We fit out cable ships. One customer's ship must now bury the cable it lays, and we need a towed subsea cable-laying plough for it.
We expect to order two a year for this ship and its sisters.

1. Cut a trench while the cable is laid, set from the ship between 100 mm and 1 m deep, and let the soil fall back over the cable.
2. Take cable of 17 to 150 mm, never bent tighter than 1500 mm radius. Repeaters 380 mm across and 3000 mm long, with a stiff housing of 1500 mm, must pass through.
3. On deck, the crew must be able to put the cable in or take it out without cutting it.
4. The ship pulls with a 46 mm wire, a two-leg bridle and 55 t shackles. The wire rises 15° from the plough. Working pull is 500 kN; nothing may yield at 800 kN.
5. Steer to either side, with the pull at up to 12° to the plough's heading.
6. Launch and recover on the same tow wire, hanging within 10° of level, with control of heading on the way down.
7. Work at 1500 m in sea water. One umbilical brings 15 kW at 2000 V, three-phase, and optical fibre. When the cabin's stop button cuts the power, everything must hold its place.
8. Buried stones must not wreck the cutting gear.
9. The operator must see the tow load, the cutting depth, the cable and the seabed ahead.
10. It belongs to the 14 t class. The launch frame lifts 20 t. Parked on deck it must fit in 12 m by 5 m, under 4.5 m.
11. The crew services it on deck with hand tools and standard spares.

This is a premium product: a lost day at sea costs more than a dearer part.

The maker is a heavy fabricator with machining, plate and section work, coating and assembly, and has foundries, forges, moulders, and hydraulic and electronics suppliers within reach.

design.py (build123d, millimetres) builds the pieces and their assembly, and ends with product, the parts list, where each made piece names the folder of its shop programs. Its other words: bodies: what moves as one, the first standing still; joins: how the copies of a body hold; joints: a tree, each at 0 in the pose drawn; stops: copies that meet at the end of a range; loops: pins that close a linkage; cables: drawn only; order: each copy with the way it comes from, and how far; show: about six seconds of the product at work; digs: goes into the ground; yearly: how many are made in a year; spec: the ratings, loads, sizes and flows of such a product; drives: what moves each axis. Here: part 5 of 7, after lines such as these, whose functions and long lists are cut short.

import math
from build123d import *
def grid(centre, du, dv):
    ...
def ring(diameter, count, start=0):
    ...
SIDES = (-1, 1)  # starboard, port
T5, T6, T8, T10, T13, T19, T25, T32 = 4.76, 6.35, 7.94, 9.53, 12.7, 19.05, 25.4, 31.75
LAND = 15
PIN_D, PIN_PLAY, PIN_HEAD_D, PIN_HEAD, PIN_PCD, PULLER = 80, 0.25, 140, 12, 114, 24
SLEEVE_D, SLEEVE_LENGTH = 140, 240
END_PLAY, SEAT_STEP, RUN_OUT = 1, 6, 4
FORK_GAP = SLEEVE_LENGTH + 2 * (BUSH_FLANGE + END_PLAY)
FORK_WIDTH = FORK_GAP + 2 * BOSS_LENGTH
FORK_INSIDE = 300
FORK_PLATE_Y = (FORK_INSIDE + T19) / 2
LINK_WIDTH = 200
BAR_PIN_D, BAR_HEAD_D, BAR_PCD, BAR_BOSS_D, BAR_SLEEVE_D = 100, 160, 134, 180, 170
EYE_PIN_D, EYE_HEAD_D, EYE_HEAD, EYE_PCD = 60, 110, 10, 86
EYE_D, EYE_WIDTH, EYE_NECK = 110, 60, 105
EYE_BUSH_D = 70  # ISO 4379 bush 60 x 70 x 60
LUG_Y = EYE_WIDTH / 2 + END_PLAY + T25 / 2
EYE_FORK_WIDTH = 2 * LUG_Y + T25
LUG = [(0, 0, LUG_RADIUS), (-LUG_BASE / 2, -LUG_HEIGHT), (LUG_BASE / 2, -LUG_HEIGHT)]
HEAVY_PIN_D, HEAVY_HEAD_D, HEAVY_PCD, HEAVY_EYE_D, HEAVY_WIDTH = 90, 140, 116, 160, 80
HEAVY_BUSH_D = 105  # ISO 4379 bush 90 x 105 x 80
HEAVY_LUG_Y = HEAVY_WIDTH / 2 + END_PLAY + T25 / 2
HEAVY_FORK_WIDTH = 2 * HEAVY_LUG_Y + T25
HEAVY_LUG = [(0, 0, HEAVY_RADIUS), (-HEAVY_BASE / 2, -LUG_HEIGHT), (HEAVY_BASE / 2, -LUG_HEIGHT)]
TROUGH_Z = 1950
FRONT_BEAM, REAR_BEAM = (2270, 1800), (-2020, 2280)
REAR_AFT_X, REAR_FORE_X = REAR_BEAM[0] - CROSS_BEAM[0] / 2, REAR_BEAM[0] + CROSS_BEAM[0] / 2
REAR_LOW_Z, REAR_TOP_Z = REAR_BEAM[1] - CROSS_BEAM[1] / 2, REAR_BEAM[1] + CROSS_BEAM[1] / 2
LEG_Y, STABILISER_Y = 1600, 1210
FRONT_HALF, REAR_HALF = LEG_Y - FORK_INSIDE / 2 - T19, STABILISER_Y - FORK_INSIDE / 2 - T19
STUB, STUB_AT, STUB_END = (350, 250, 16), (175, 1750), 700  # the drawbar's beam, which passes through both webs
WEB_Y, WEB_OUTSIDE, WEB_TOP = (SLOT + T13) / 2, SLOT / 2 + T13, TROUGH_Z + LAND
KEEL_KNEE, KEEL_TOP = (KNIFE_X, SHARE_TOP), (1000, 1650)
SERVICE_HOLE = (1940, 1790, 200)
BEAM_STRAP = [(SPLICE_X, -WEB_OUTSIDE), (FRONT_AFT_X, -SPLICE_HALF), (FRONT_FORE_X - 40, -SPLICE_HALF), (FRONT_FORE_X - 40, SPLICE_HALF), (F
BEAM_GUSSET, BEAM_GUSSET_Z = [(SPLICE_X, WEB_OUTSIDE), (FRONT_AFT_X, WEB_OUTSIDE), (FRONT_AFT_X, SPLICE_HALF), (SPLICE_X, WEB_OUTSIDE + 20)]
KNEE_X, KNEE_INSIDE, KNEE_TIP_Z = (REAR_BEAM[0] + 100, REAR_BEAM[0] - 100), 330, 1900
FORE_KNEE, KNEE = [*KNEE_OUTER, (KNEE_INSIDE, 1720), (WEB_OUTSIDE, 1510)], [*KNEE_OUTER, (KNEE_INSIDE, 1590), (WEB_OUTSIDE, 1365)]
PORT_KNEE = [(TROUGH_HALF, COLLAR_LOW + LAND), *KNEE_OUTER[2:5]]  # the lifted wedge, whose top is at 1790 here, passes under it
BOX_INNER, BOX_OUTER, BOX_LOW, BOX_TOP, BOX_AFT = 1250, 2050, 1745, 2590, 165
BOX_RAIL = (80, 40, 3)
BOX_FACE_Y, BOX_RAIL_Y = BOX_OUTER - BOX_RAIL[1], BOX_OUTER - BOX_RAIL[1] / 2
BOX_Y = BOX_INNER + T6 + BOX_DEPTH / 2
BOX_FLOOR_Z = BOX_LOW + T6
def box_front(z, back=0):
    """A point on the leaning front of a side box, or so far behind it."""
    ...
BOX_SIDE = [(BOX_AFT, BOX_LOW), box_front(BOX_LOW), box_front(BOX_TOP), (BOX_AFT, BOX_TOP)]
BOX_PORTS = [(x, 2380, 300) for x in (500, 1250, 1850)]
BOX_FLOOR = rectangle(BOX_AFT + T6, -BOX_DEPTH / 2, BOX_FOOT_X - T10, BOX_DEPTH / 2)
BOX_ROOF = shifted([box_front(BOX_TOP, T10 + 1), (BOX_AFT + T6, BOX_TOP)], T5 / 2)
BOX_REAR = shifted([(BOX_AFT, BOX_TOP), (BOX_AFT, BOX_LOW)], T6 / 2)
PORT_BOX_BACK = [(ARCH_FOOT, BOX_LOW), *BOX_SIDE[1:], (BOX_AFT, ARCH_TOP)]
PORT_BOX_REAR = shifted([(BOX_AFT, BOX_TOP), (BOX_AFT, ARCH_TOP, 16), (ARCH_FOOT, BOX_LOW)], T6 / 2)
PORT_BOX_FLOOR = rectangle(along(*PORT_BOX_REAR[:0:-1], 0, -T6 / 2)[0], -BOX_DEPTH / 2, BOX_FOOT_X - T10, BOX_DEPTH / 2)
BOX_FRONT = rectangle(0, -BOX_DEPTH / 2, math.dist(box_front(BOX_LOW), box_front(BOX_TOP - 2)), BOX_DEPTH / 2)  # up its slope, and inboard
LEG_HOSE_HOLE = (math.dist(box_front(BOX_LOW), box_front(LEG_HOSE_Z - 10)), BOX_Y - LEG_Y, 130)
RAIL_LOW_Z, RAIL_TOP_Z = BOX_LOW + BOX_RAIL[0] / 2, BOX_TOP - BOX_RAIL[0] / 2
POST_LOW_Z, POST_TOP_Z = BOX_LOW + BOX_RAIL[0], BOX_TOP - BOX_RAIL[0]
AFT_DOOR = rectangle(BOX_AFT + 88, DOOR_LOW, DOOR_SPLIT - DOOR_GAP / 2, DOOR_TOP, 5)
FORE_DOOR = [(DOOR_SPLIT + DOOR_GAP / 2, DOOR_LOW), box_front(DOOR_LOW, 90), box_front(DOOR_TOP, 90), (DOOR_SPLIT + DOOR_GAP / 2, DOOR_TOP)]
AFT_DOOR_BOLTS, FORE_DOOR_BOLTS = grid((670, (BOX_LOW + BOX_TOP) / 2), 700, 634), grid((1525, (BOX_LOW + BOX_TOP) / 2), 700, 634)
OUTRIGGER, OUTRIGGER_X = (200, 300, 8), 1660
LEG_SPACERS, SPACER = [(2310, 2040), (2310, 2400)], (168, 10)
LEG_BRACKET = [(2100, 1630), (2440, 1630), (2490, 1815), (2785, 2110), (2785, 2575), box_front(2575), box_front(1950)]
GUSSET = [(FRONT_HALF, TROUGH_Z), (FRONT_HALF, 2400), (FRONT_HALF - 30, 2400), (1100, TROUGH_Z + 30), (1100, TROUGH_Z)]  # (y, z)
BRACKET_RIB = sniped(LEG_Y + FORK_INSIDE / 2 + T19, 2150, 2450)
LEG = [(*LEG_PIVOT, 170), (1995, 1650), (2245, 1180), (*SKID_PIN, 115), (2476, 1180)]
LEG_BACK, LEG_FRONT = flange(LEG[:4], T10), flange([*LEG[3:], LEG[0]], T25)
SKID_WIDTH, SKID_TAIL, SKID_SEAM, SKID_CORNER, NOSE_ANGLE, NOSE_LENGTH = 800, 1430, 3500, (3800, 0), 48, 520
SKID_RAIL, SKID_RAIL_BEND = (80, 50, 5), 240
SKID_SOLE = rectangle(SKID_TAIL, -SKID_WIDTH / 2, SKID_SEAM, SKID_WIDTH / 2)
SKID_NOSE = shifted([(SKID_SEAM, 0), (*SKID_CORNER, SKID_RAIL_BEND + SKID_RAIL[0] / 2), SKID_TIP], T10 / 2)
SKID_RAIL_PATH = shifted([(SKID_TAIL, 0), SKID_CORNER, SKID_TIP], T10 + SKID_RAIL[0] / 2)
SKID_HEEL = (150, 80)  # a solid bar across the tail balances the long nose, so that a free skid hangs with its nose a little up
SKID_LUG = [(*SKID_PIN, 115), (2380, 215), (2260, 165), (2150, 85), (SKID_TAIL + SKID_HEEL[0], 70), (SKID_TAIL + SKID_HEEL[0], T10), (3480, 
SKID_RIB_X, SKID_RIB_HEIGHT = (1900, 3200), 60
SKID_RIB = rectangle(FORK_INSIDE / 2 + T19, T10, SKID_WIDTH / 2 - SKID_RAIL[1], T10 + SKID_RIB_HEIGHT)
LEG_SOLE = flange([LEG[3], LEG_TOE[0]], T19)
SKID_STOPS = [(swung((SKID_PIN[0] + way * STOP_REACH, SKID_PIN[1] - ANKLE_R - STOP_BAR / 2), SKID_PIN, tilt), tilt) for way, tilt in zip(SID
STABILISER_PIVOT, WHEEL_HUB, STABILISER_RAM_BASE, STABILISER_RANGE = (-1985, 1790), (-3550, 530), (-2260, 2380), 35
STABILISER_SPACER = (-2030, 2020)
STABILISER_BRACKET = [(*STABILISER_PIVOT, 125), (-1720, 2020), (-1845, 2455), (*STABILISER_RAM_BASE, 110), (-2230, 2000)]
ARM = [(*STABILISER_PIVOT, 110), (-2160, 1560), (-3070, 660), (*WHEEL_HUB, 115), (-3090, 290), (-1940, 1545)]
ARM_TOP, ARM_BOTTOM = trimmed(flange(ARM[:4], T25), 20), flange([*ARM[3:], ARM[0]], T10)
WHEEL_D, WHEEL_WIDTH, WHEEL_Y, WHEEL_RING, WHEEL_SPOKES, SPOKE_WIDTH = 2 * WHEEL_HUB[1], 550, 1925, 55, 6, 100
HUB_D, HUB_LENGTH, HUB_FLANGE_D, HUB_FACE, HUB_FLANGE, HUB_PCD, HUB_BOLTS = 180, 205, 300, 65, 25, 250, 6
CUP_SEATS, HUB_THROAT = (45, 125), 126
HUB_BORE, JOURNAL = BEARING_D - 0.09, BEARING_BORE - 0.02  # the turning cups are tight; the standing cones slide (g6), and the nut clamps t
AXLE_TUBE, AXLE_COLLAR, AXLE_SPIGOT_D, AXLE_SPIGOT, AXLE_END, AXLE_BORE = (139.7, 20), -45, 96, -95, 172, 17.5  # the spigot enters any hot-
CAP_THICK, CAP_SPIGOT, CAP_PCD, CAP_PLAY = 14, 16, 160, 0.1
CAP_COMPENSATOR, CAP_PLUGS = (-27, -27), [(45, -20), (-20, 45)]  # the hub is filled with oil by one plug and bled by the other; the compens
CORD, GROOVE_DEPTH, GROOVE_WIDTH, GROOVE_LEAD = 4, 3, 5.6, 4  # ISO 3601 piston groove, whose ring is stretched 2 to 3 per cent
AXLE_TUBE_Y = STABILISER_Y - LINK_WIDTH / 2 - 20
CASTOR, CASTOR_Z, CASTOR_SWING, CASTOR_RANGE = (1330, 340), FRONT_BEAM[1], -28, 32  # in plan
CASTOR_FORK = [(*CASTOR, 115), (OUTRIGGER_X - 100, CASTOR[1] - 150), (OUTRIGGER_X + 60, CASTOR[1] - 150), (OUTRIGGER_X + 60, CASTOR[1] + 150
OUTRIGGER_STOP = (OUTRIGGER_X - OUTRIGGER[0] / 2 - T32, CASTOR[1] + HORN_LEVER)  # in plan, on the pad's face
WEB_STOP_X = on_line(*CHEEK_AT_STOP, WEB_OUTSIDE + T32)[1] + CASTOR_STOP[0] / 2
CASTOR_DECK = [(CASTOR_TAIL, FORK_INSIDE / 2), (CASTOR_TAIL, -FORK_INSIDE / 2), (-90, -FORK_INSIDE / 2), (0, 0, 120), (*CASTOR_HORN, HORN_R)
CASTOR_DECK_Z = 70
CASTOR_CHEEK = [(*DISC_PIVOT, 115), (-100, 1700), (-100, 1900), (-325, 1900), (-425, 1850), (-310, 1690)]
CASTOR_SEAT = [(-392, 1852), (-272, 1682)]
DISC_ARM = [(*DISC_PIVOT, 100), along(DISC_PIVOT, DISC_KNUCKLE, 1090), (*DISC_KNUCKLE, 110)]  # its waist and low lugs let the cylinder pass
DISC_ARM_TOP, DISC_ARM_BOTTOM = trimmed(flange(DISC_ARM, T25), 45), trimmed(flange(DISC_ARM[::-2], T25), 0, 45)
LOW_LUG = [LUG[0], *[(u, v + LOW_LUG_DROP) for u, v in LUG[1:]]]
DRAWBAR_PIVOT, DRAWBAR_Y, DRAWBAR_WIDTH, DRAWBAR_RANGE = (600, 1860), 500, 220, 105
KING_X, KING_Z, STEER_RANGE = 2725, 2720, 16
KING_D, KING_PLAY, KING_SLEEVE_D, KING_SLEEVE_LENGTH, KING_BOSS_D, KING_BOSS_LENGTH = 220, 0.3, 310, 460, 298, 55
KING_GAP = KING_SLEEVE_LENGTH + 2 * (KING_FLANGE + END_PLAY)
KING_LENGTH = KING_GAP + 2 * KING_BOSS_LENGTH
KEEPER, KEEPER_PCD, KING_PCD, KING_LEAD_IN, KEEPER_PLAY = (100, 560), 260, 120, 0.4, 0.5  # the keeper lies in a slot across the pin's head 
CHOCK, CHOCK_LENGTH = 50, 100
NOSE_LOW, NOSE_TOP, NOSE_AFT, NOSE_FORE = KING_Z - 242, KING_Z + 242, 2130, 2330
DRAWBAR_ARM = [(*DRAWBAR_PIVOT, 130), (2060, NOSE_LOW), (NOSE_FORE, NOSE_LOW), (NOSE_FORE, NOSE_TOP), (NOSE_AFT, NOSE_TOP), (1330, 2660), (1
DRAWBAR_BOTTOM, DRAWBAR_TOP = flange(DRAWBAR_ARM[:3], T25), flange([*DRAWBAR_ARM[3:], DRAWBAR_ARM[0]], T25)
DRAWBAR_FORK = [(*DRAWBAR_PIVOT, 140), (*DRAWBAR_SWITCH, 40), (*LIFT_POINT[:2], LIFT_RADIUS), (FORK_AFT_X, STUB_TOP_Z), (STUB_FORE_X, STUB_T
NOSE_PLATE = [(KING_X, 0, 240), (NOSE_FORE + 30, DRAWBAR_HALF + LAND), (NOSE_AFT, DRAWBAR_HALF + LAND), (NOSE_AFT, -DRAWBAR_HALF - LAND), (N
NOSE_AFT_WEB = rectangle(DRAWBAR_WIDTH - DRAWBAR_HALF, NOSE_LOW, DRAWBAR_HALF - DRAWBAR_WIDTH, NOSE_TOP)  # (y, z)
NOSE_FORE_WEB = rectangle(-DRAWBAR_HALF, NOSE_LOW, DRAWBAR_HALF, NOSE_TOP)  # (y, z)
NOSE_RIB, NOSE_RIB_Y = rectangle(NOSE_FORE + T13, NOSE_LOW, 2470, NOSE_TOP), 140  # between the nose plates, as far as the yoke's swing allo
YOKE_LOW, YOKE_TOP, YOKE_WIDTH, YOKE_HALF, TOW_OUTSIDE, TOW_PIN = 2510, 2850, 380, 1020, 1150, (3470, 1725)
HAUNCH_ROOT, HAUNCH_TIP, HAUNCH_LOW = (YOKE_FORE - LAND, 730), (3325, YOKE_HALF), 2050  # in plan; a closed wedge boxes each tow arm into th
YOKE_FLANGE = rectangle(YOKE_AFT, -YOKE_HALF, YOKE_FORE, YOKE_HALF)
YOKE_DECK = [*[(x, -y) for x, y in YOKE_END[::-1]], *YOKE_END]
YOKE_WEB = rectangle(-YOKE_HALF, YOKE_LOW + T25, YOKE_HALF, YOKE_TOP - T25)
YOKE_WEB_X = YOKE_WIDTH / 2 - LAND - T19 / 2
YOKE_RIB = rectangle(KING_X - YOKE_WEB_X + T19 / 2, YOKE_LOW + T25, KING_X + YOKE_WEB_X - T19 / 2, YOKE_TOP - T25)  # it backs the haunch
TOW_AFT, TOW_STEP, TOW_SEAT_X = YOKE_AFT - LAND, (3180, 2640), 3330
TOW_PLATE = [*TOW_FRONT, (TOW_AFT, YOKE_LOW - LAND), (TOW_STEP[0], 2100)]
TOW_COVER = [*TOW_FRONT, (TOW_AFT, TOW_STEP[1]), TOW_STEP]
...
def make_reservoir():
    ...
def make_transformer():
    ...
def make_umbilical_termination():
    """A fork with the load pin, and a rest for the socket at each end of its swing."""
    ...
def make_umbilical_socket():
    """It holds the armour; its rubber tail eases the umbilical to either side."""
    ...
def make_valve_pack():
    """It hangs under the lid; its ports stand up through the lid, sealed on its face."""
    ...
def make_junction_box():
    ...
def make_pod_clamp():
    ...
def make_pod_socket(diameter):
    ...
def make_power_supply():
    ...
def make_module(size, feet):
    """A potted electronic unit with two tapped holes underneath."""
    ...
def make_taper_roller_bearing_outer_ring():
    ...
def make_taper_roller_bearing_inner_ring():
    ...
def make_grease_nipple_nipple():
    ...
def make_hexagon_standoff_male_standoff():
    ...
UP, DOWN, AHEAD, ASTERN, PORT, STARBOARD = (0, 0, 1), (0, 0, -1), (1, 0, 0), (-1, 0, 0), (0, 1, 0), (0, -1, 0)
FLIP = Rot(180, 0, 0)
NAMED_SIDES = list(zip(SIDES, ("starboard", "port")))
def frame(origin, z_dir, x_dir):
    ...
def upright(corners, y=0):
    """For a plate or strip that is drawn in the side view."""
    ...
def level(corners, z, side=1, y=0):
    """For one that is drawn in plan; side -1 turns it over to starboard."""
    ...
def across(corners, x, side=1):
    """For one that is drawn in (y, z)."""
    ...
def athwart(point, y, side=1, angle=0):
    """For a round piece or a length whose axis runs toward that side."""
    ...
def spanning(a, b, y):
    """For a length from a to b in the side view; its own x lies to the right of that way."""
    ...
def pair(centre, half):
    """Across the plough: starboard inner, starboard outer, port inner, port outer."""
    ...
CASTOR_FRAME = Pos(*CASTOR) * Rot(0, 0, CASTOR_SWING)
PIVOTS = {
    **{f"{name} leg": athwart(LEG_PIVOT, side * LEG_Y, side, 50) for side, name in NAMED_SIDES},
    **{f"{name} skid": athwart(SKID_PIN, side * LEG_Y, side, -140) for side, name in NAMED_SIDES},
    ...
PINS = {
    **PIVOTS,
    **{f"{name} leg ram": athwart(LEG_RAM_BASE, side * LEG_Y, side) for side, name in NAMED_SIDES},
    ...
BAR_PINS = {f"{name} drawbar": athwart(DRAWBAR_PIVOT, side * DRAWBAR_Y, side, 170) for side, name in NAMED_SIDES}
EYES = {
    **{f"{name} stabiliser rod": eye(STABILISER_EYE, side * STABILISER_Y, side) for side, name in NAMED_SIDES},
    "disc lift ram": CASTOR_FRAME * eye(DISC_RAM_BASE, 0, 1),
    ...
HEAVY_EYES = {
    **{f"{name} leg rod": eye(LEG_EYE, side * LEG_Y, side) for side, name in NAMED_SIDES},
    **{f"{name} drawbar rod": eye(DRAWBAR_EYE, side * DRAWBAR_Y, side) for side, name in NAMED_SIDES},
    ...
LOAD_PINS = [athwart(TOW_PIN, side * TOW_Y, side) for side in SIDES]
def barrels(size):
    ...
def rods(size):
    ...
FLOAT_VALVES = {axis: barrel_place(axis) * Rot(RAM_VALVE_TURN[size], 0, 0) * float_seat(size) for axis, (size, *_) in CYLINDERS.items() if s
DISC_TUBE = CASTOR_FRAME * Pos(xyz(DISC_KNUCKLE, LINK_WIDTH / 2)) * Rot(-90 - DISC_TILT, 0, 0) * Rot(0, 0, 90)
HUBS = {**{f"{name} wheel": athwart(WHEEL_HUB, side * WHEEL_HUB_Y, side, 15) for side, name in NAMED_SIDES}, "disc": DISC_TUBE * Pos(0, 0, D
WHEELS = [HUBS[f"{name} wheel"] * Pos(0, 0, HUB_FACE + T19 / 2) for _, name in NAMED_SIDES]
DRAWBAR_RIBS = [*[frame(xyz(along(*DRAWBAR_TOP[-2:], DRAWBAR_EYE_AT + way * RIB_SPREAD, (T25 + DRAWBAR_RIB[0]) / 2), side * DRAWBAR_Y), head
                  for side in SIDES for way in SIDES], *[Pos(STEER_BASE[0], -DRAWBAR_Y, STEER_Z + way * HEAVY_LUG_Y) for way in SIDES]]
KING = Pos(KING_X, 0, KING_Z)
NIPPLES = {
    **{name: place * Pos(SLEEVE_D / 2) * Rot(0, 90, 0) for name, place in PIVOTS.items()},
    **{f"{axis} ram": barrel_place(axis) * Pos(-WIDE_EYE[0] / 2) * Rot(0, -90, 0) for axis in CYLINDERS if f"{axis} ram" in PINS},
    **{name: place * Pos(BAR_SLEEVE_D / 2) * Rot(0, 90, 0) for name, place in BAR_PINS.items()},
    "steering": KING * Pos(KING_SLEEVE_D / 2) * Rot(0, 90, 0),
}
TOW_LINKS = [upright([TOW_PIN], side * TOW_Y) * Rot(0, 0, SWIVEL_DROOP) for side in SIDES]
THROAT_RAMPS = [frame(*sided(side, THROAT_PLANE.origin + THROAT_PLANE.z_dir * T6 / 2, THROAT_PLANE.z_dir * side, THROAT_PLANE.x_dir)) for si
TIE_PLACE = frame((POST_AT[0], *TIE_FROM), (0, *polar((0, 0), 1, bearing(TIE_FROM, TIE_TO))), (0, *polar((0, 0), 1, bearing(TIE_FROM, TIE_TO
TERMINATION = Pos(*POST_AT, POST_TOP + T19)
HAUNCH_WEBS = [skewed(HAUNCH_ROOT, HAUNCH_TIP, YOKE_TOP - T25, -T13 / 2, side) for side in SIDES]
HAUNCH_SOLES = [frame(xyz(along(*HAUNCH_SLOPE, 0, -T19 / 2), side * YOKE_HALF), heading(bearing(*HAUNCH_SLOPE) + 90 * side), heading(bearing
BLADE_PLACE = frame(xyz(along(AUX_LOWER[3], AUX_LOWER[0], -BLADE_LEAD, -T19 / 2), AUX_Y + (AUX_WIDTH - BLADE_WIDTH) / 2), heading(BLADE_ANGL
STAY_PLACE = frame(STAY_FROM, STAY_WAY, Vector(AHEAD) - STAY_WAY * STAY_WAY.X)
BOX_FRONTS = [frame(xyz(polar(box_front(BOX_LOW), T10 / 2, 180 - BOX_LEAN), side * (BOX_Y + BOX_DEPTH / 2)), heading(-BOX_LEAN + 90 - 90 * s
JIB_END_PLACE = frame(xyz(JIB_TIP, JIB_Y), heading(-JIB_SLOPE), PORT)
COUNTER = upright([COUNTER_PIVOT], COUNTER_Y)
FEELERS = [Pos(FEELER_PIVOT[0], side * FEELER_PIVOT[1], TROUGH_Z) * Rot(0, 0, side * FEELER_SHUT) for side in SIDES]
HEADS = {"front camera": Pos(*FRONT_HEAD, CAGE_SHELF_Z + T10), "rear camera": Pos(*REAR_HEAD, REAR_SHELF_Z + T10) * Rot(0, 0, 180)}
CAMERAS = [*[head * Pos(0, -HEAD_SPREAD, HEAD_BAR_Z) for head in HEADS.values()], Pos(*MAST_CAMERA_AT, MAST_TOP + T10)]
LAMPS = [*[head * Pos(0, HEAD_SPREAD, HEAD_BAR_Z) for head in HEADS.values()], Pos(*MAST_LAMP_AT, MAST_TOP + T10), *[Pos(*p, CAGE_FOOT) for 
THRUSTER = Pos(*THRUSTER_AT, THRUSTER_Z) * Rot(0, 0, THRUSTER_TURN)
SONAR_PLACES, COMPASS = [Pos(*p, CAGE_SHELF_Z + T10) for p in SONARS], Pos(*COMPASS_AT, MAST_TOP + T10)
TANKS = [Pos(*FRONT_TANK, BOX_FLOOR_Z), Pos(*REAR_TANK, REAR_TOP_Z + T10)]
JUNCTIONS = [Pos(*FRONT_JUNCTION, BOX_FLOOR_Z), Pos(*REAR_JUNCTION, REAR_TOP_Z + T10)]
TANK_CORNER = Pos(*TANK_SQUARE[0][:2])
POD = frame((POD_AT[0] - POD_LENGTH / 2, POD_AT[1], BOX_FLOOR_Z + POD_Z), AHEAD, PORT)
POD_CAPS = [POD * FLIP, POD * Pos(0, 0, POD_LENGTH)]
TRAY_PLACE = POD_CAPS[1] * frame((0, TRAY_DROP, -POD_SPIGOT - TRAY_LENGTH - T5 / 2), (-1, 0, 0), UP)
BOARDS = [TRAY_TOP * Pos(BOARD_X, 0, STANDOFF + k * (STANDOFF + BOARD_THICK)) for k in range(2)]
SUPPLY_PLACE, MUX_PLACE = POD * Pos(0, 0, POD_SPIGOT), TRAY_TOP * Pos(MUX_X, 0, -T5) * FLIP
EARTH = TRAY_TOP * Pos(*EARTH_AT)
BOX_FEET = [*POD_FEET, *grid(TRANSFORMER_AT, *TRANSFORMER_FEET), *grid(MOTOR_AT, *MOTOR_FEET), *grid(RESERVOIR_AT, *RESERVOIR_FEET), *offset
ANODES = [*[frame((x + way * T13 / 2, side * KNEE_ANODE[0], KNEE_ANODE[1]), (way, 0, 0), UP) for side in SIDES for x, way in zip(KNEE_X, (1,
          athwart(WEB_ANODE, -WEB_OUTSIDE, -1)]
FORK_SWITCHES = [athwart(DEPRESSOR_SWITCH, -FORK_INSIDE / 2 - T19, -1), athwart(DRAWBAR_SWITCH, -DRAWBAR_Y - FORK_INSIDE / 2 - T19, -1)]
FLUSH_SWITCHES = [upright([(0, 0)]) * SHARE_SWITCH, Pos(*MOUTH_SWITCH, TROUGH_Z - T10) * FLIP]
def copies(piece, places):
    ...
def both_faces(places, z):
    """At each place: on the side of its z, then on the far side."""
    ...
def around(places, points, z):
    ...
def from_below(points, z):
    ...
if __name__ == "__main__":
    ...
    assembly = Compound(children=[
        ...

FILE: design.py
        across(FORE_KNEE, KNEE_X[0], -1) * make_knee(FORE_KNEE),  # Fore knee-1
        across(KNEE, KNEE_X[1], -1) * make_knee(KNEE),  # Knee-1
        *copies(make_knee(PORT_KNEE), [across(PORT_KNEE, x) for x in KNEE_X]),  # Port knee
        athwart(FRONT_BEAM, -FRONT_HALF) * make_front_cross_beam(),  # Front cross beam-1
        level(BEAM_STRAP, KEEL_TOP[1] - T13 / 2) * make_beam_strap(),  # Beam strap-1
        *copies(make_beam_gusset(), [level(BEAM_GUSSET, BEAM_GUSSET_Z, side) for side in SIDES]),  # Beam gusset
        athwart(REAR_BEAM, -REAR_HALF) * make_rear_cross_beam(),  # Rear cross beam-1
        athwart(STUB_AT, -STUB_END) * make_drawbar_beam(),  # Drawbar beam-1
        *copies(make_beam_diaphragm(), [upright([STUB_AT], side * (DRAWBAR_Y + FORK_PLATE_Y)) for side in SIDES]),  # Beam diaphragm
        *copies(make_cylinder_pad(), [frame((REAR_FORE_X + T25 / 2, side * DRAWBAR_Y, REAR_BEAM[1]), AHEAD, UP) for side in SIDES]),  # Cylinder pad
        *copies(make_outrigger(), [athwart((OUTRIGGER_X, CASTOR_Z), side * WEB_OUTSIDE, side) for side in SIDES]),  # Outrigger
        *copies(make_drawbar_fork(), [upright(DRAWBAR_FORK, y) for y in pair(DRAWBAR_Y, FORK_PLATE_Y)]),  # Drawbar fork
        *copies(make_leg_bracket(), [upright(LEG_BRACKET, y) for y in pair(LEG_Y, FORK_PLATE_Y)]),  # Leg bracket
        *copies(make_leg_gusset(), [across(GUSSET, FRONT_BEAM[0], side) for side in SIDES]),  # Leg gusset
        *copies(make_bracket_rib(), [across(BRACKET_RIB, LEG_SPACERS[0][0], side) for side in SIDES]),  # Bracket rib
        *copies(make_stabiliser_bracket(), [upright(STABILISER_BRACKET, y) for y in pair(STABILISER_Y, FORK_PLATE_Y)]),  # Stabiliser bracket
        *copies(make_bracket_spacer(), [athwart(p, side * y - FORK_INSIDE / 2) for side in SIDES for p, y in (*[(p, LEG_Y) for p in LEG_SPACERS], (STABILISER_SPACER, STABILISER_Y))]),  # Bracket spacer
        *copies(make_bracket_box(), [athwart(REAR_BEAM, side * STABILISER_Y - FORK_INSIDE / 2) for side in SIDES]),  # Bracket box
        *copies(make_castor_fork(), [level(CASTOR_FORK, CASTOR_Z + way * FORK_PLATE_Y) for way in SIDES]),  # Castor fork
        *copies(make_castor_stop(), around([frame((*OUTRIGGER_STOP, CASTOR_Z), AHEAD, PORT), athwart((WEB_STOP_X, CASTOR_Z), WEB_OUTSIDE)], [(0, 0)], T32 / 2)),  # Castor stop
        *copies(make_depressor_fork(), [upright(DEPRESSOR_FORK, side * FORK_PLATE_Y) for side in SIDES]),  # Depressor fork
        *copies(make_auxiliary_share_fork(), [upright(AUX_FORK, AUX_Y + way * FORK_PLATE_Y) for way in SIDES]),  # Auxiliary share fork
        *copies(make_box_face(), [upright(BOX_SIDE, side * (BOX_FACE_Y - T10 / 2)) for side in SIDES]),  # Box face
        upright(BOX_SIDE, -BOX_INNER - T6 / 2) * make_box_back(),  # Box back-1
        upright(PORT_BOX_BACK, BOX_INNER + T6 / 2) * make_port_box_back(),  # Port box back-1
        level(BOX_FLOOR, BOX_LOW + T6 / 2, y=-BOX_Y) * make_starboard_box_floor(),  # Starboard box floor-1
        level(PORT_BOX_FLOOR, BOX_LOW + T6 / 2, y=BOX_Y) * make_port_box_floor(),  # Port box floor-1
        *copies(make_box_roof(), [upright(BOX_ROOF, side * BOX_Y) for side in SIDES]),  # Box roof
        upright(BOX_REAR, -BOX_Y) * make_box_rear(),  # Box rear-1
        upright(PORT_BOX_REAR, BOX_Y) * make_port_box_rear(),  # Port box rear-1
        *copies(make_box_front(), BOX_FRONTS),  # Box front
        *copies(make_edge_guard(BOX_PORTS[0][2], T6), [athwart(port, side * (BOX_INNER + T6 / 2)) for side, port in ((-1, BOX_PORTS[1]), (-1, BOX_PORTS[2]), (1, BOX_PORTS[2]))]),  # Port guard
        *copies(make_edge_guard(SERVICE_HOLE[2], T13), [athwart(SERVICE_HOLE, side * WEB_Y) for side in SIDES]),  # Web guard
        *copies(make_edge_guard(LEG_HOSE_HOLE[2], T10), [*around(BOX_FRONTS, [local(LEG_HOSE_HOLE, BOX_FRONT)], 0), athwart(MOUTH_HOLES[1], -MOUTH_HALF - T10 / 2)]),  # Hose guard
        *copies(make_box_sill(), [frame((BOX_AFT, side * BOX_RAIL_Y, RAIL_LOW_Z), AHEAD, UP) for side in SIDES]),  # Box sill
        *copies(make_box_lintel(), [frame((BOX_AFT, side * BOX_RAIL_Y, RAIL_TOP_Z), AHEAD, UP) for side in SIDES]),  # Box lintel
        *copies(make_box_rear_post(), [Pos(BOX_AFT + BOX_RAIL[0] / 2, side * BOX_RAIL_Y, POST_LOW_Z) for side in SIDES]),  # Box rear post
        *copies(make_box_front_post(), [spanning(box_front(POST_LOW_Z, 41), box_front(POST_TOP_Z, 41), side * BOX_RAIL_Y) for side in SIDES]),  # Box front post
        *copies(make_aft_door(), [upright(AFT_DOOR, side * (BOX_FACE_Y + T5 / 2)) for side in SIDES]),  # Aft door
        *copies(make_fore_door(), [upright(FORE_DOOR, side * (BOX_FACE_Y + T5 / 2)) for side in SIDES]),  # Fore door
        *copies(make_bolt(8, 16), [athwart(p, side * (BOX_FACE_Y + T5), side) for side in SIDES for p in AFT_DOOR_BOLTS + FORE_DOOR_BOLTS]),  # Door bolt
        *copies(make_bellmouth_side(), [upright(MOUTH_SIDE, side * (MOUTH_HALF + T10 / 2)) for side in SIDES]),  # Bellmouth side
        *copies(make_hood_cheek(), [upright(HOOD_CHEEK, side * (MOUTH_HALF - T10 / 2)) for side in SIDES]),  # Hood cheek
        *copies(make_bolt(12, 20), [athwart(p, side * (MOUTH_HALF + T10), side) for side in SIDES for p in HOOD_BOLTS]),  # Hood bolt
        level(MOUTH_FLOOR, TROUGH_Z - T10 / 2) * make_bellmouth_floor(),  # Bellmouth floor-1
        upright(MOUTH_LIP) * make_bellmouth_lip(),  # Bellmouth lip-1
        upright(MOUTH_ROOF) * make_bellmouth_roof(),  # Bellmouth roof-1
        upright(HORN) * make_bellmouth_horn(),  # Bellmouth horn-1
        *copies(make_horn_cheek(), [upright([HORN_CENTRE], side * HORN_CHEEK_Y) for side in SIDES]),  # Horn cheek
        spanning(*HORN_STAY, 0) * make_horn_stay(),  # Horn stay-1
        *copies(make_throat_ramp(), THROAT_RAMPS),  # Throat ramp
        *copies(make_throat_cheek(), [upright(THROAT_CHEEK, side * (THROAT_INSIDE + T6 / 2)) for side in SIDES]),  # Throat cheek
        *copies(make_bellmouth_guide(), [level(MOUTH_GUIDE, TROUGH_Z + MOUTH_HEIGHT / 2, side) for side in SIDES]),  # Bellmouth guide
        level(MOUTH_DECK, MOUTH_TOP + T10 / 2) * make_bellmouth_deck(),  # Bellmouth deck-1
        *copies(make_feeler_sensor(), FEELERS),  # Feeler sensor
        *copies(make_feeler_shaft(), FEELERS),  # Feeler shaft
        *copies(make_feeler_arm(), around(FEELERS, [(0, 0)], FEELER_Z - TROUGH_Z)),  # Feeler arm
        *copies(make_feeler_tube(), around(FEELERS, [(FEELER_REACH, 0)], FEELER_Z + T10 / 2 - TROUGH_Z)),  # Feeler tube
        *copies(make_nut(10), [place * Pos(0, 0, FEELER_Z - T10 / 2 - TROUGH_Z) * FLIP for place in FEELERS]),  # Feeler nut
        *copies(make_cage_post(), [Pos(x, y, CAGE_FOOT) for y in CAGE_Y for x in CAGE_X]),  # Cage post
        *copies(make_cage_hoop(), [level(CAGE_HOOP, z) for z in CAGE_HOOPS]),  # Cage hoop
        *copies(make_cage_cross_bar(), [athwart((CAGE_X[1], z), CAGE_Y[0] + BAR[0] / 2) for z in CAGE_HOOPS]),  # Cage cross bar
        *copies(make_cage_back_bar(), [Pos(CAGE_TAIL + BAR[0], y, CAGE_HOOPS[0] - BAR[0] / 2) for y in CAGE_BACK_Y]),  # Cage back bar
        *copies(make_cage_brace(), [Pos(0, 0, rise) * spanning(*CAGE_BRACE, y) for y in CAGE_Y for rise in (0, CAGE_BAY)]),  # Cage brace
        level(CAGE_SHELF, CAGE_SHELF_Z + T10 / 2) * make_cage_shelf(),  # Cage shelf-1
        Pos(REAR_BEAM[0], 0, REAR_TOP_Z + T19 / 2) * make_mast_foot(),  # Mast foot-1
        Pos(REAR_BEAM[0], 0, REAR_TOP_Z + T19) * make_mast(),  # Mast-1
        *copies(make_mast_fork(), [upright(MAST_FORK, side * FORK_PLATE_Y) for side in SIDES]),  # Mast fork
        level(MAST_CAP, MAST_TOP + T10 / 2) * make_mast_cap(),  # Mast cap-1
        across(JIB_FOOT, JIB_ROOT[0] - T13 / 2) * make_jib_foot(),  # Jib foot-1
        spanning(JIB_ROOT, JIB_TIP, JIB_Y) * make_counter_jib(),  # Counter jib-1
        JIB_END_PLACE * Pos(*JIB_END[0][:2], T10 / 2) * make_jib_end(),  # Jib end-1
        COUNTER * Rot(0, 0, -JIB_SLOPE) * make_counter_base(),  # Counter base-1
        COUNTER * Rot(0, 0, COUNTER_ANGLE) * make_counter_arm(),  # Counter arm-1
        COUNTER * Rot(0, 0, COUNTER_ANGLE) * Pos(COUNTER_ARM, 0, COUNTER_Y) * make_counter_wheel(),  # Counter wheel-1
        Pos(*POST_AT, REAR_TOP_Z) * make_umbilical_post(),  # Umbilical post-1

        level(POST_CAP, POST_TOP + T19 / 2) * make_post_cap(),  # Post cap-1
        TIE_PLACE * make_post_tie(),  # Post tie-1
        TERMINATION * make_umbilical_termination(),  # Umbilical termination-1
        TERMINATION * Pos(0, 0, TERMINATION_Z) * make_umbilical_socket(),  # Umbilical socket-1
        *copies(make_bolt(20, 45), around([TERMINATION], grid((0, 0), *TERMINATION_FEET), TERMINATION_FOOT)),  # Termination bolt
        Pos(GUARD_X, POST_AT[1], GUARD_LOW) * make_guard_post(),  # Guard post-1
        frame((REAR_FORE_X, POST_AT[1], REAR_BEAM[1]), AHEAD, UP) * make_guard_stub(),  # Guard stub-1
        frame((BRACE_TO[0], POST_AT[1], GUARD_RAIL_Z), AHEAD, UP) * make_guard_rail(),  # Guard rail-1
        spanning(BRACE_FROM, BRACE_TO, POST_AT[1]) * make_guard_brace(),  # Guard brace-1
        STAY_PLACE * make_box_stay(),  # Box stay-1
        level(REAR_SHELF, REAR_SHELF_Z + T10 / 2) * make_rear_cage_shelf(),  # Rear cage shelf-1
        *copies(make_rear_cage_post(), [Pos(x, y, REAR_SHELF_Z + T10) for y in REAR_CAGE_Y for x in REAR_CAGE_X]),  # Rear cage post
        *copies(make_rear_cage_hoop(), [level(REAR_HOOP, z) for z in REAR_CAGE_HOOPS]),  # Rear cage hoop
        athwart((REAR_CAGE_X[1], REAR_CAGE_HOOPS[1]), REAR_CAGE_Y[0] + BAR[0] / 2) * make_rear_cage_cross_bar(),  # Rear cage cross bar-1
        Pos(*THRUSTER_AT, REAR_TOP_Z) * make_thruster_pedestal(),  # Thruster pedestal-1
        THRUSTER * level(PEDESTAL_CAP, -THRUSTER_FOOT - T13 / 2) * make_pedestal_cap(),  # Pedestal cap-1
        THRUSTER * make_thruster_duct(),  # Thruster duct-1
        THRUSTER * Rot(90, 0, 0) * make_thruster_propeller(),  # Thruster propeller-1
        level(TANK_SEAT, REAR_TOP_Z + T10 / 2) * make_tank_seat(),  # Tank seat-1
        *copies(make_leg_side(), [upright(LEG, y) for y in pair(LEG_Y, (LINK_WIDTH - T10) / 2)]),  # Leg side
        *copies(make_leg_back(), [upright(LEG_BACK, side * LEG_Y) for side in SIDES]),  # Leg back
        *copies(make_leg_front(), [upright(LEG_FRONT, side * LEG_Y) for side in SIDES]),  # Leg front
        *copies(make_leg_sole(), [upright(LEG_SOLE, side * LEG_Y) for side in SIDES]),  # Leg sole
        *copies(make_skid_sole(), [level(SKID_SOLE, T10 / 2, y=side * LEG_Y) for side in SIDES]),  # Skid sole
        *copies(make_skid_nose(), [upright(SKID_NOSE, side * LEG_Y) for side in SIDES]),  # Skid nose
        *copies(make_skid_rail(), [upright(SKID_RAIL_PATH, y) for y in pair(LEG_Y, (SKID_WIDTH - SKID_RAIL[1]) / 2)]),  # Skid rail
        *copies(make_skid_lug(), [upright(SKID_LUG, y) for y in pair(LEG_Y, FORK_PLATE_Y)]),  # Skid lug
        *copies(make_skid_rib(), [Pos(0, side * LEG_Y) * across(SKID_RIB, x, side * way) for side in SIDES for way in SIDES for x in SKID_RIB_X]),  # Skid rib
        *copies(make_skid_stop(), [athwart(p, side * LEG_Y - FORK_INSIDE / 2, angle=tilt) for side in SIDES for p, tilt in SKID_STOPS]),  # Skid stop
        *copies(make_skid_heel(), [athwart((SKID_TAIL + SKID_HEEL[0] / 2, T10 + SKID_HEEL[1] / 2), side * LEG_Y - SKID_WIDTH / 2 + SKID_RAIL[1]) for side in SIDES]),  # Skid heel
        *copies(make_stabiliser_side(), [upright(ARM, y) for y in pair(STABILISER_Y, (LINK_WIDTH - T10) / 2)]),  # Stabiliser side
        *copies(make_stabiliser_top(), [upright(ARM_TOP, side * STABILISER_Y) for side in SIDES]),  # Stabiliser top
        *copies(make_stabiliser_bottom(), [upright(ARM_BOTTOM, side * STABILISER_Y) for side in SIDES]),  # Stabiliser bottom
        *copies(make_wheel_axle_tube(), [athwart(WHEEL_HUB, side * AXLE_TUBE_Y, side) for side in SIDES]),  # Wheel axle tube
        *copies(make_wheel_spider(), WHEELS),  # Wheel spider
        *copies(make_wheel_ring(), both_faces(WHEELS, WHEEL_WIDTH / 2 - LAND)),  # Wheel ring
        *copies(make_wheel_rim(), [place * Rot(0, 0, turn) for place in WHEELS for turn in (0, 180)]),  # Wheel rim
        *copies(make_stub_axle(), HUBS.values()),  # Stub axle
        *copies(make_hub(), HUBS.values()),  # Hub
        *copies(make_hub_seal(), HUBS.values()),  # Hub seal
        *copies(make_taper_roller_bearing_outer_ring(), [place * seat for place in HUBS.values() for seat in (Pos(0, 0, CUP_SEATS[0]) * FLIP, Pos(0, 0, CUP_SEATS[1]))]),  # Bearing cup
        *copies(make_taper_roller_bearing_inner_ring(), [place * seat for place in HUBS.values() for seat in (Pos(0, 0, CUP_SEATS[0]) * FLIP, Pos(0, 0, CUP_SEATS[1]))]),  # Bearing cone
        *copies(make_axle_nut(), around(HUBS.values(), [(0, 0)], NUT_Z)),  # Axle nut
        *copies(make_bush(CONE_SPACER), around(HUBS.values(), [(0, 0)], CONE_FACES[0])),  # Cone spacer
        *copies(make_hub_encoder(), around(HUBS.values(), [(0, 0)], AXLE_END)),  # Hub encoder
        *copies(make_hub_cap(), around(HUBS.values(), [(0, 0)], HUB_LENGTH)),  # Hub cap
        *copies(make_o_ring(HUB_BORE - 2 * GROOVE_DEPTH), around(HUBS.values(), [(0, 0)], HUB_LENGTH + sum(groove_span(CAP_SPIGOT)) / 2)),  # Hub O-ring
        *copies(make_port_part(70, 26), around(HUBS.values(), [CAP_COMPENSATOR], HUB_LENGTH + CAP_THICK)),  # Hub compensator
        *copies(make_screw_plug(), around(HUBS.values(), CAP_PLUGS, HUB_LENGTH + CAP_THICK) + around(TANKS, LID_PLUGS, TANK_LID_Z + T10)),  # Oil plug
        *copies(make_encoder_magnet(), around(HUBS.values(), [(0, 0)], HUB_LENGTH - CAP_SPIGOT)),  # Encoder magnet
        *copies(make_screw(8, 30), around(HUBS.values(), ring(CAP_PCD, 4), HUB_LENGTH + CAP_THICK)),  # Hub cap screw
        *copies(make_bolt(16, 45), around(HUBS.values(), ring(HUB_PCD, HUB_BOLTS, 30), HUB_FACE + T19)),  # Hub bolt
        *copies(make_disc_half(), [HUBS["disc"] * Pos(0, 0, HUB_FACE + T19 / 2) * Rot(0, 0, turn) for turn in (0, 180)]),  # Disc half
        DISC_TUBE * make_disc_axle_tube(),  # Disc axle tube-1
        *copies(make_disc_arm_side(), [CASTOR_FRAME * upright(DISC_ARM, side * (LINK_WIDTH - T10) / 2) for side in SIDES]),  # Disc arm side
        CASTOR_FRAME * upright(DISC_ARM_TOP) * make_disc_arm_top(),  # Disc arm top-1
        CASTOR_FRAME * upright(DISC_ARM_BOTTOM) * make_disc_arm_strip(),  # Disc arm strip-1
        *copies(make_castor_deck(), [CASTOR_FRAME * level(CASTOR_DECK, CASTOR_Z + way * CASTOR_DECK_Z) for way in SIDES]),  # Castor deck
        *copies(make_castor_cheek(), [CASTOR_FRAME * upright(CASTOR_CHEEK, side * FORK_PLATE_Y) for side in SIDES]),  # Castor cheek
        CASTOR_FRAME * upright(CASTOR_SEAT) * make_castor_seat(),  # Castor seat-1
        *copies(make_drawbar_side(), [upright(DRAWBAR_ARM, y) for y in pair(DRAWBAR_Y, (DRAWBAR_WIDTH - T19) / 2)]),  # Drawbar side
        *copies(make_drawbar_top(), [upright(DRAWBAR_TOP, side * DRAWBAR_Y) for side in SIDES]),  # Drawbar top
        *copies(make_drawbar_bottom(), [upright(DRAWBAR_BOTTOM, side * DRAWBAR_Y) for side in SIDES]),  # Drawbar bottom
        *copies(make_drawbar_rib(), DRAWBAR_RIBS),  # Drawbar rib
        *copies(make_nose_plate(), [level(NOSE_PLATE, z) for z in (NOSE_LOW - T32 / 2, NOSE_TOP + T32 / 2)]),  # Nose plate
        across(NOSE_AFT_WEB, NOSE_AFT + 25) * make_nose_aft_web(),  # Nose aft web-1
        across(NOSE_FORE_WEB, NOSE_FORE + T13 / 2) * make_nose_fore_web(),  # Nose fore web-1
        *copies(make_nose_rib(), [upright(NOSE_RIB, side * NOSE_RIB_Y) for side in SIDES]),  # Nose rib
        *copies(make_king_boss(), both_faces([KING], KING_GAP / 2)),  # King boss
        KING * Pos(0, 0, -KING_SLEEVE_LENGTH / 2) * make_sleeve(KING_SLEEVE, KING_SLEEVE_D, KING_SLEEVE_LENGTH),  # King sleeve-1
        *copies(make_bush(KING_BUSH), both_faces([KING], KING_SLEEVE_LENGTH / 2)),  # King bush
        *copies(make_v_ring(), both_faces([KING], KING_SLEEVE_LENGTH / 2)),  # King seal
        KING * Pos(0, 0, -KING_LENGTH / 2) * make_king_pin(),  # King pin-1
        KING * Pos(0, 0, (KING_LENGTH + T32) / 2) * make_king_keeper(),  # King keeper-1
        *copies(make_keeper_chock(), [athwart((KING_X + way * (KEEPER[0] + KEEPER_PLAY + CHOCK) / 2, NOSE_TOP + T32 + CHOCK / 2), side * KEEPER[1] / 2, -side) for side in SIDES for way in SIDES]),  # Keeper chock
        *copies(make_bolt(20, 60), around([KING], KEEPER_BOLTS, KING_LENGTH / 2 + T32)),  # Keeper bolt
        level(YOKE_FLANGE, YOKE_LOW + T25 / 2) * make_yoke_flange(),  # Yoke flange-1
        level(YOKE_DECK, YOKE_TOP - T25 / 2) * make_yoke_deck(),  # Yoke deck-1
        *copies(make_yoke_web(), [across(YOKE_WEB, KING_X + way * YOKE_WEB_X) for way in SIDES]),  # Yoke web
        *copies(make_yoke_rib(), [upright(YOKE_RIB, side * (HAUNCH_ROOT[1] - T13 / 2)) for side in SIDES]),  # Yoke rib
        *copies(make_haunch_web(), HAUNCH_WEBS),  # Haunch web
        *copies(make_haunch_sole(), HAUNCH_SOLES),  # Haunch sole
        across(STEER_SEAT, STEER_SEAT_X) * make_steering_seat(),  # Steering seat-1
        upright(STEER_GUSSET, -STEER_INSIDE - T19 / 2) * make_steering_gusset(),  # Steering gusset-1
        *copies(make_tow_plate(), [upright(TOW_PLATE, side * (YOKE_HALF + T25 / 2)) for side in SIDES]),  # Tow plate
        *copies(make_tow_cover(), [upright(TOW_COVER, side * (TOW_OUTSIDE - T13 / 2)) for side in SIDES]),  # Tow cover
        *copies(make_tow_top_strip(), [upright(TOW_TOP_STRIP, side * TOW_Y) for side in SIDES]),  # Tow top strip
        *copies(make_tow_aft_strip(), [upright(TOW_AFT_STRIP, side * TOW_Y) for side in SIDES]),  # Tow aft strip
        *copies(make_tow_jaw_strip(), [upright(TOW_JAW_STRIP, side * TOW_Y) for side in SIDES]),  # Tow jaw strip
        *copies(make_tow_rib(), [upright(TOW_RIB, side * TOW_Y) for side in SIDES]),  # Tow rib
        *copies(make_cover_rib(), [across(COVER_RIB, COVER_RIB_X, side) for side in SIDES]),  # Cover rib
        *copies(make_tow_sensor_seat(), [across(TOW_SEAT, TOW_SEAT_X - T10 / 2, side) for side in SIDES]),  # Tow sensor seat
        *copies(make_tow_stop(), [athwart(p, side * (YOKE_HALF + T25), side) for side in SIDES for p in TOW_STOPS]),  # Tow stop
        *copies(make_tow_link(), TOW_LINKS),  # Tow link
        *copies(make_tow_swivel(), around(TOW_LINKS, [(LINK_LENGTH, 0)], 0)),  # Tow swivel
        *copies(make_load_pin(), around(LOAD_PINS, [(0, 0)], TOW_FORK_WIDTH / 2)),  # Load pin
        *copies(make_instrument(150, 290, 40, TOW_PROBE), [frame((TOW_SEAT_X - T10, side * TOW_Y, TOW_PIN[1]), ASTERN, UP) for side in SIDES]),  # Tow angle sensor
        *copies(make_depressor_side(), [upright(DEPRESSOR, side * (DEPRESSOR_WIDTH - T10) / 2) for side in SIDES]),  # Depressor side
        upright(SHOE) * make_depressor_shoe(),  # Depressor shoe-1
        upright(DEPRESSOR_BACK) * make_depressor_back(),  # Depressor back-1
        upright(DEPRESSOR_FRONT) * make_depressor_front(),  # Depressor front-1
        *copies(make_auxiliary_upper_side(), [upright(AUX_UPPER, AUX_Y + way * (AUX_WIDTH - T8) / 2) for way in SIDES]),  # Auxiliary upper side
        *copies(make_auxiliary_lower_side(), [upright(AUX_LOWER, AUX_Y + way * (AUX_WIDTH - T8) / 2) for way in SIDES]),  # Auxiliary lower side
        upright(AUX_TOP, AUX_Y) * make_auxiliary_top(),  # Auxiliary top-1
        upright(AUX_FRONT, AUX_Y) * make_auxiliary_front(),  # Auxiliary front-1
        upright(AUX_TAIL, AUX_Y) * make_auxiliary_tail(),  # Auxiliary tail-1
        upright(AUX_SOLE, AUX_Y) * make_auxiliary_sole(),  # Auxiliary sole-1
        upright(AUX_PAD, AUX_Y - (AUX_WIDTH + T19) / 2) * make_auxiliary_wear_pad(),  # Auxiliary wear pad-1
        BLADE_PLACE * make_auxiliary_blade(),  # Auxiliary blade-1
        *copies(make_boss(BOSS, PIN_PCD), both_faces(PINS.values(), FORK_GAP / 2) + both_faces(LOAD_PINS, LINK_THICK / 2 + END_PLAY)),  # Fork boss
        *copies(make_sleeve(SLEEVE, SLEEVE_D, SLEEVE_LENGTH), around(PIVOTS.values(), [(0, 0)], -SLEEVE_LENGTH / 2)),  # Pivot sleeve
        *copies(make_bush(BUSH), both_faces(PINS.values(), SLEEVE_LENGTH / 2)),  # Pivot bush
        *copies(make_grease_nipple_nipple(), NIPPLES.values()),  # Grease nipple
        *copies(make_pin(PIN, PIN_PCD, 12, PULLER), around(PINS.values(), [(0, 0)], FORK_WIDTH / 2)),  # Pivot pin
        *copies(make_bolt(12, 30), around(PINS.values(), ring(PIN_PCD, 2), FORK_WIDTH / 2 + PIN_HEAD) + around(LOAD_PINS, ring(PIN_PCD, 2), TOW_FORK_WIDTH / 2 + PIN_HEAD)),  # Pin bolt
        *copies(make_boss(BAR_BOSS, BAR_PCD), both_faces(BAR_PINS.values(), FORK_GAP / 2)),  # Drawbar boss
        *copies(make_sleeve(BAR_SLEEVE, BAR_SLEEVE_D, SLEEVE_LENGTH), around(BAR_PINS.values(), [(0, 0)], -SLEEVE_LENGTH / 2)),  # Drawbar sleeve
        *copies(make_bush(BAR_BUSH), both_faces(BAR_PINS.values(), SLEEVE_LENGTH / 2)),  # Drawbar bush
        *copies(make_pin(BAR_PIN, BAR_PCD, 12, PULLER), around(BAR_PINS.values(), [(0, 0)], FORK_WIDTH / 2)),  # Drawbar pin
        *copies(make_bolt(12, 30), around(BAR_PINS.values(), ring(BAR_PCD, 2), FORK_WIDTH / 2 + PIN_HEAD)),  # Drawbar pin bolt
        *copies(make_lug(LUG, EYE_PIN_D, EYE_PCD), [EYES[pin] * Pos(0, 0, way * LUG_Y) for pin in EYES if pin != "disc lift rod" for way in (1, -1)]),  # Cylinder lug
        *copies(make_lug(LOW_LUG, EYE_PIN_D, EYE_PCD), [EYES["disc lift rod"] * Pos(0, 0, way * LUG_Y) for way in (1, -1)]),  # Low lug
        *copies(make_pin(EYE_PIN, EYE_PCD, 8), around(EYES.values(), [(0, 0)], EYE_FORK_WIDTH / 2)),  # Eye pin
        *copies(make_screw(8, 30), around(EYES.values(), ring(EYE_PCD, 2), EYE_FORK_WIDTH / 2 + EYE_HEAD)),  # Eye pin screw
        *copies(make_eye_bush(EYE_PIN_D, EYE_BUSH_D, EYE_WIDTH), around(EYES.values(), [(0, 0)], -EYE_WIDTH / 2)),  # Eye bush
        *copies(make_lug(HEAVY_LUG, HEAVY_PIN_D, HEAVY_PCD), [place * Pos(0, 0, way * HEAVY_LUG_Y) for place in HEAVY_EYES.values() for way in (1, -1)]),  # Heavy cylinder lug
        *copies(make_pin(HEAVY_PIN, HEAVY_PCD, 8), around(HEAVY_EYES.values(), [(0, 0)], HEAVY_FORK_WIDTH / 2)),  # Heavy eye pin
        *copies(make_screw(8, 30), around(HEAVY_EYES.values(), ring(HEAVY_PCD, 2), HEAVY_FORK_WIDTH / 2 + EYE_HEAD)),  # Heavy pin screw
        *copies(make_eye_bush(HEAVY_PIN_D, HEAVY_BUSH_D, HEAVY_WIDTH), around(HEAVY_EYES.values(), [(0, 0)], -HEAVY_WIDTH / 2)),  # Heavy eye bush
        *copies(make_ram_barrel("Leg"), barrels("Leg")),  # Leg cylinder barrel
        *copies(make_ram_rod("Leg"), rods("Leg")),  # Leg cylinder rod
        *copies(make_ram_barrel("Stabiliser"), barrels("Stabiliser")),  # Stabiliser cylinder barrel
        *copies(make_ram_rod("Stabiliser"), rods("Stabiliser")),  # Stabiliser cylinder rod
        *copies(make_ram_barrel("Drawbar"), barrels("Drawbar")),  # Drawbar cylinder barrel
        *copies(make_ram_rod("Drawbar"), rods("Drawbar")),  # Drawbar cylinder rod
        *copies(make_ram_barrel("Steering"), barrels("Steering")),  # Steering cylinder barrel
        *copies(make_ram_rod("Steering"), rods("Steering")),  # Steering cylinder rod
        *copies(make_ram_barrel("Disc"), barrels("Disc")),  # Disc cylinder barrel
        *copies(make_ram_rod("Disc"), rods("Disc")),  # Disc cylinder rod
        *copies(make_ram_barrel("Depressor"), barrels("Depressor")),  # Depressor cylinder barrel
        *copies(make_ram_rod("Depressor"), rods("Depressor")),  # Depressor cylinder rod

        *copies(make_ram_barrel("Auxiliary share"), barrels("Auxiliary share")),  # Auxiliary share cylinder barrel
        *copies(make_ram_rod("Auxiliary share"), rods("Auxiliary share")),  # Auxiliary share cylinder rod
        FLOAT_VALVES["disc lift"] * make_float_valve(),  # Disc float valve-1
        FLOAT_VALVES["depressor"] * make_float_valve(),  # Depressor float valve-1
        *copies(make_float_valve(), [FLOAT_VALVES[f"{name} stabiliser"] for _, name in NAMED_SIDES]),  # Stabiliser relief valve
        *copies(make_valve_tank_base(), [place * TANK_CORNER * Pos(0, 0, T19 / 2) for place in TANKS]),  # Valve tank base
        *copies(make_valve_tank_wall(), around(TANKS, [(0, 0)], T19)),  # Valve tank wall
        *copies(make_valve_tank_flange(), [place * TANK_CORNER * Pos(0, 0, T19 + TANK_HEIGHT + T13 / 2) for place in TANKS]),  # Valve tank flange
        *copies(make_valve_tank_gasket(), [place * TANK_CORNER * Pos(0, 0, TANK_LID_Z - GASKET_STOP / 2) for place in TANKS]),  # Valve tank gasket
        *copies(make_washer(GASKET_STOP_D, 10.5, GASKET_STOP), around(TANKS, TANK_TOP_BOLTS, TANK_LID_Z - GASKET_STOP)),  # Gasket stop
        *copies(make_valve_tank_lid(), [place * TANK_CORNER * Pos(0, 0, TANK_LID_Z + T10 / 2) for place in TANKS]),  # Valve tank lid
        *copies(make_valve_pack(), around(TANKS, [(0, 0)], TANK_LID_Z - GASKET_STOP)),  # Valve pack
        *copies(make_bolt(10, 25), around(TANKS, TANK_TOP_BOLTS, TANK_LID_Z + T10)),  # Lid bolt
        *copies(make_port_part(16, FITTING_HEIGHT, FITTING_HEIGHT), around(TANKS, [LID_FITTING], TANK_LID_Z + T10)),  # Hose adaptor
        level(JUNCTION_SEAT, REAR_TOP_Z + T10 / 2) * make_junction_box_seat(),  # Junction box seat-1
        *copies(make_junction_box(), JUNCTIONS),  # Junction box
        Pos(*MOTOR_AT, BOX_FLOOR_Z) * make_power_pack(),  # Power pack-1
        Pos(*RESERVOIR_AT, BOX_FLOOR_Z) * make_reservoir(),  # Reservoir-1
        Pos(*TRANSFORMER_AT, BOX_FLOOR_Z) * make_transformer(),  # Transformer-1
        *copies(make_pod_clamp(), [Pos(POD_AT[0] + way * POD_CLAMPS / 2, POD_AT[1], BOX_FLOOR_Z) for way in SIDES]),  # Pod clamp
        POD * make_pod_tube(),  # Pod tube-1
        POD_CAPS[0] * make_pod_blank_cap(),  # Pod blank cap-1
        POD_CAPS[1] * make_pod_connector_cap(),  # Pod connector cap-1
        *copies(make_o_ring(POD_BORE - 2 * GROOVE_DEPTH), around(POD_CAPS, [(0, 0)], sum(groove_span(POD_SPIGOT)) / 2)),  # Pod O-ring
        *copies(make_screw(6, 35), around(POD_CAPS, ring(POD_PCD, 4, 45), POD_CAP)),  # Pod screw
        POD_CAPS[1] * Pos(*POD_SOCKETS[0], POD_CAP) * make_pod_socket(23),  # Mains socket-1
        POD_CAPS[1] * Pos(*POD_SOCKETS[1], POD_CAP) * make_pod_socket(14),  # Fibre socket-1
        *copies(make_pod_socket(20), around(POD_CAPS[1:], POD_SOCKETS[2:], POD_CAP)),  # Pod socket
        POD_CAPS[0] * Pos(*POD_RELIEF, POD_CAP) * make_port_part(16, 22),  # Relief valve-1
        POD_CAPS[0] * Pos(0, 0, POD_CAP) * make_instrument(80, 30),  # Pod anode-1
        TRAY_PLACE * make_pod_tray(),  # Pod tray-1
        *copies(make_screw(6, 16), [POD_CAPS[1] * Pos(side * TRAY_BOLTS / 2, TRAY_DROP - TRAY_BOLT_DROP, -POD_SPIGOT - T5) * FLIP for side in SIDES]),  # Tray screw
        *copies(make_valve_driver_board(), BOARDS),  # Valve driver board
        *copies(make_hexagon_standoff_male_standoff(), around(BOARDS, grid((0, 0), *BOARD_HOLES), -STANDOFF)),  # Board standoff
        *copies(make_screw(3, 6), around(BOARDS[1:], grid((0, 0), *BOARD_HOLES), BOARD_THICK)),  # Board screw
        SUPPLY_PLACE * make_power_supply(),  # Power supply-1
        MUX_PLACE * make_module(MUX, MUX_FEET),  # Fibre multiplexer-1
        *copies(make_screw(4, 10), [*around([SUPPLY_PLACE], SUPPLY_HOLES, SUPPLY_EAR), *[MUX_PLACE * Pos(0, side * MUX_FEET / 2, -T5) * FLIP for side in SIDES]]),  # Module screw
        EARTH * make_washer(8, 4.3, EARTH_WASHER),  # Earth washer-1
        EARTH * Pos(0, 0, EARTH_WASHER) * make_screw(4, 10),  # Earth screw-1
        EARTH * Pos(0, 0, -T5) * FLIP * make_nut(4),  # Earth nut-1
        *copies(make_pan_base(), HEADS.values()),  # Pan base
        *copies(make_pan_body(), HEADS.values()),  # Pan body
        *copies(make_tilt_cradle(), HEADS.values()),  # Tilt cradle
        *copies(make_camera_or_lamp(80, 200, 60), CAMERAS),  # Camera
        *copies(make_camera_or_lamp(90, 130, 76), LAMPS),  # Lamp
        *copies(make_screw(8, 20), [place * Pos(0, 0, -T10) * FLIP for place in CAMERAS + LAMPS]),  # Camera screw
        *copies(make_aimed_instrument(110, 260, 50), SONAR_PLACES),  # Sonar head
        COMPASS * make_aimed_instrument(120, 200),  # Compass-1
        *copies(make_screw(6, 20), [place * FLIP for place in around(FEELERS, FEELER_SCREWS, -T10) + around([*SONAR_PLACES, COMPASS], AIMING_SCREWS, -T10)]),  # Sensor screw
        Pos(*SOUNDER_AT, REAR_TOP_Z) * FLIP * make_instrument(70, 160),  # Echo sounder-1
        *copies(make_instrument(200, 60, 20), ANODES),  # Anode
        FORK_SWITCHES[0] * make_proximity_switch(DEPRESSOR_PROBE),  # Depressor switch-1
        FORK_SWITCHES[1] * make_proximity_switch(DRAWBAR_PROBE),  # Drawbar switch-1
        FLUSH_SWITCHES[0] * make_proximity_switch(SHARE_PROBE),  # Share switch-1
        FLUSH_SWITCHES[1] * make_proximity_switch(MOUTH_PROBE),  # Cable switch-1
        *copies(make_bolt(12, 25), [
            *from_below(BOX_FEET + offset_from(FRONT_TANK, TANK_FOOT_HOLES), BOX_LOW), *from_below(offset_from(REAR_TANK, TANK_FOOT_HOLES) + offset_from(REAR_JUNCTION, JUNCTION_FOOT_HOLES), REAR_TOP_Z),
            *around([THRUSTER * FLIP], grid((0, 0), *THRUSTER_BOLTS), THRUSTER_FOOT + T13),
            *from_below(offset_from(FRONT_HEAD, HEAD_FOOT_HOLES), CAGE_SHELF_Z), *from_below(offset_from(REAR_HEAD, HEAD_FOOT_HOLES), REAR_SHELF_Z),
            *around([JIB_END_PLACE], COUNTER_HOLES, T10)]),  # Mounting bolt
    ])


# Order of assembly. Each step names what is put, the way it comes from, and what it is welded, pressed or glued to. Welds are MAG fillets and butts, and TIG on stainless.
# Every screw and stud is set with medium-strength thread lock, which no join names
JOINS, BODIES = [], {"chassis": []}


def named(piece, *numbers):
    return ", ".join(f"{piece}-{k}" for k in numbers)


def run(piece, first, count):
    return named(piece, *range(first, first + count))


def back(way):
    return tuple(-v for v in way)
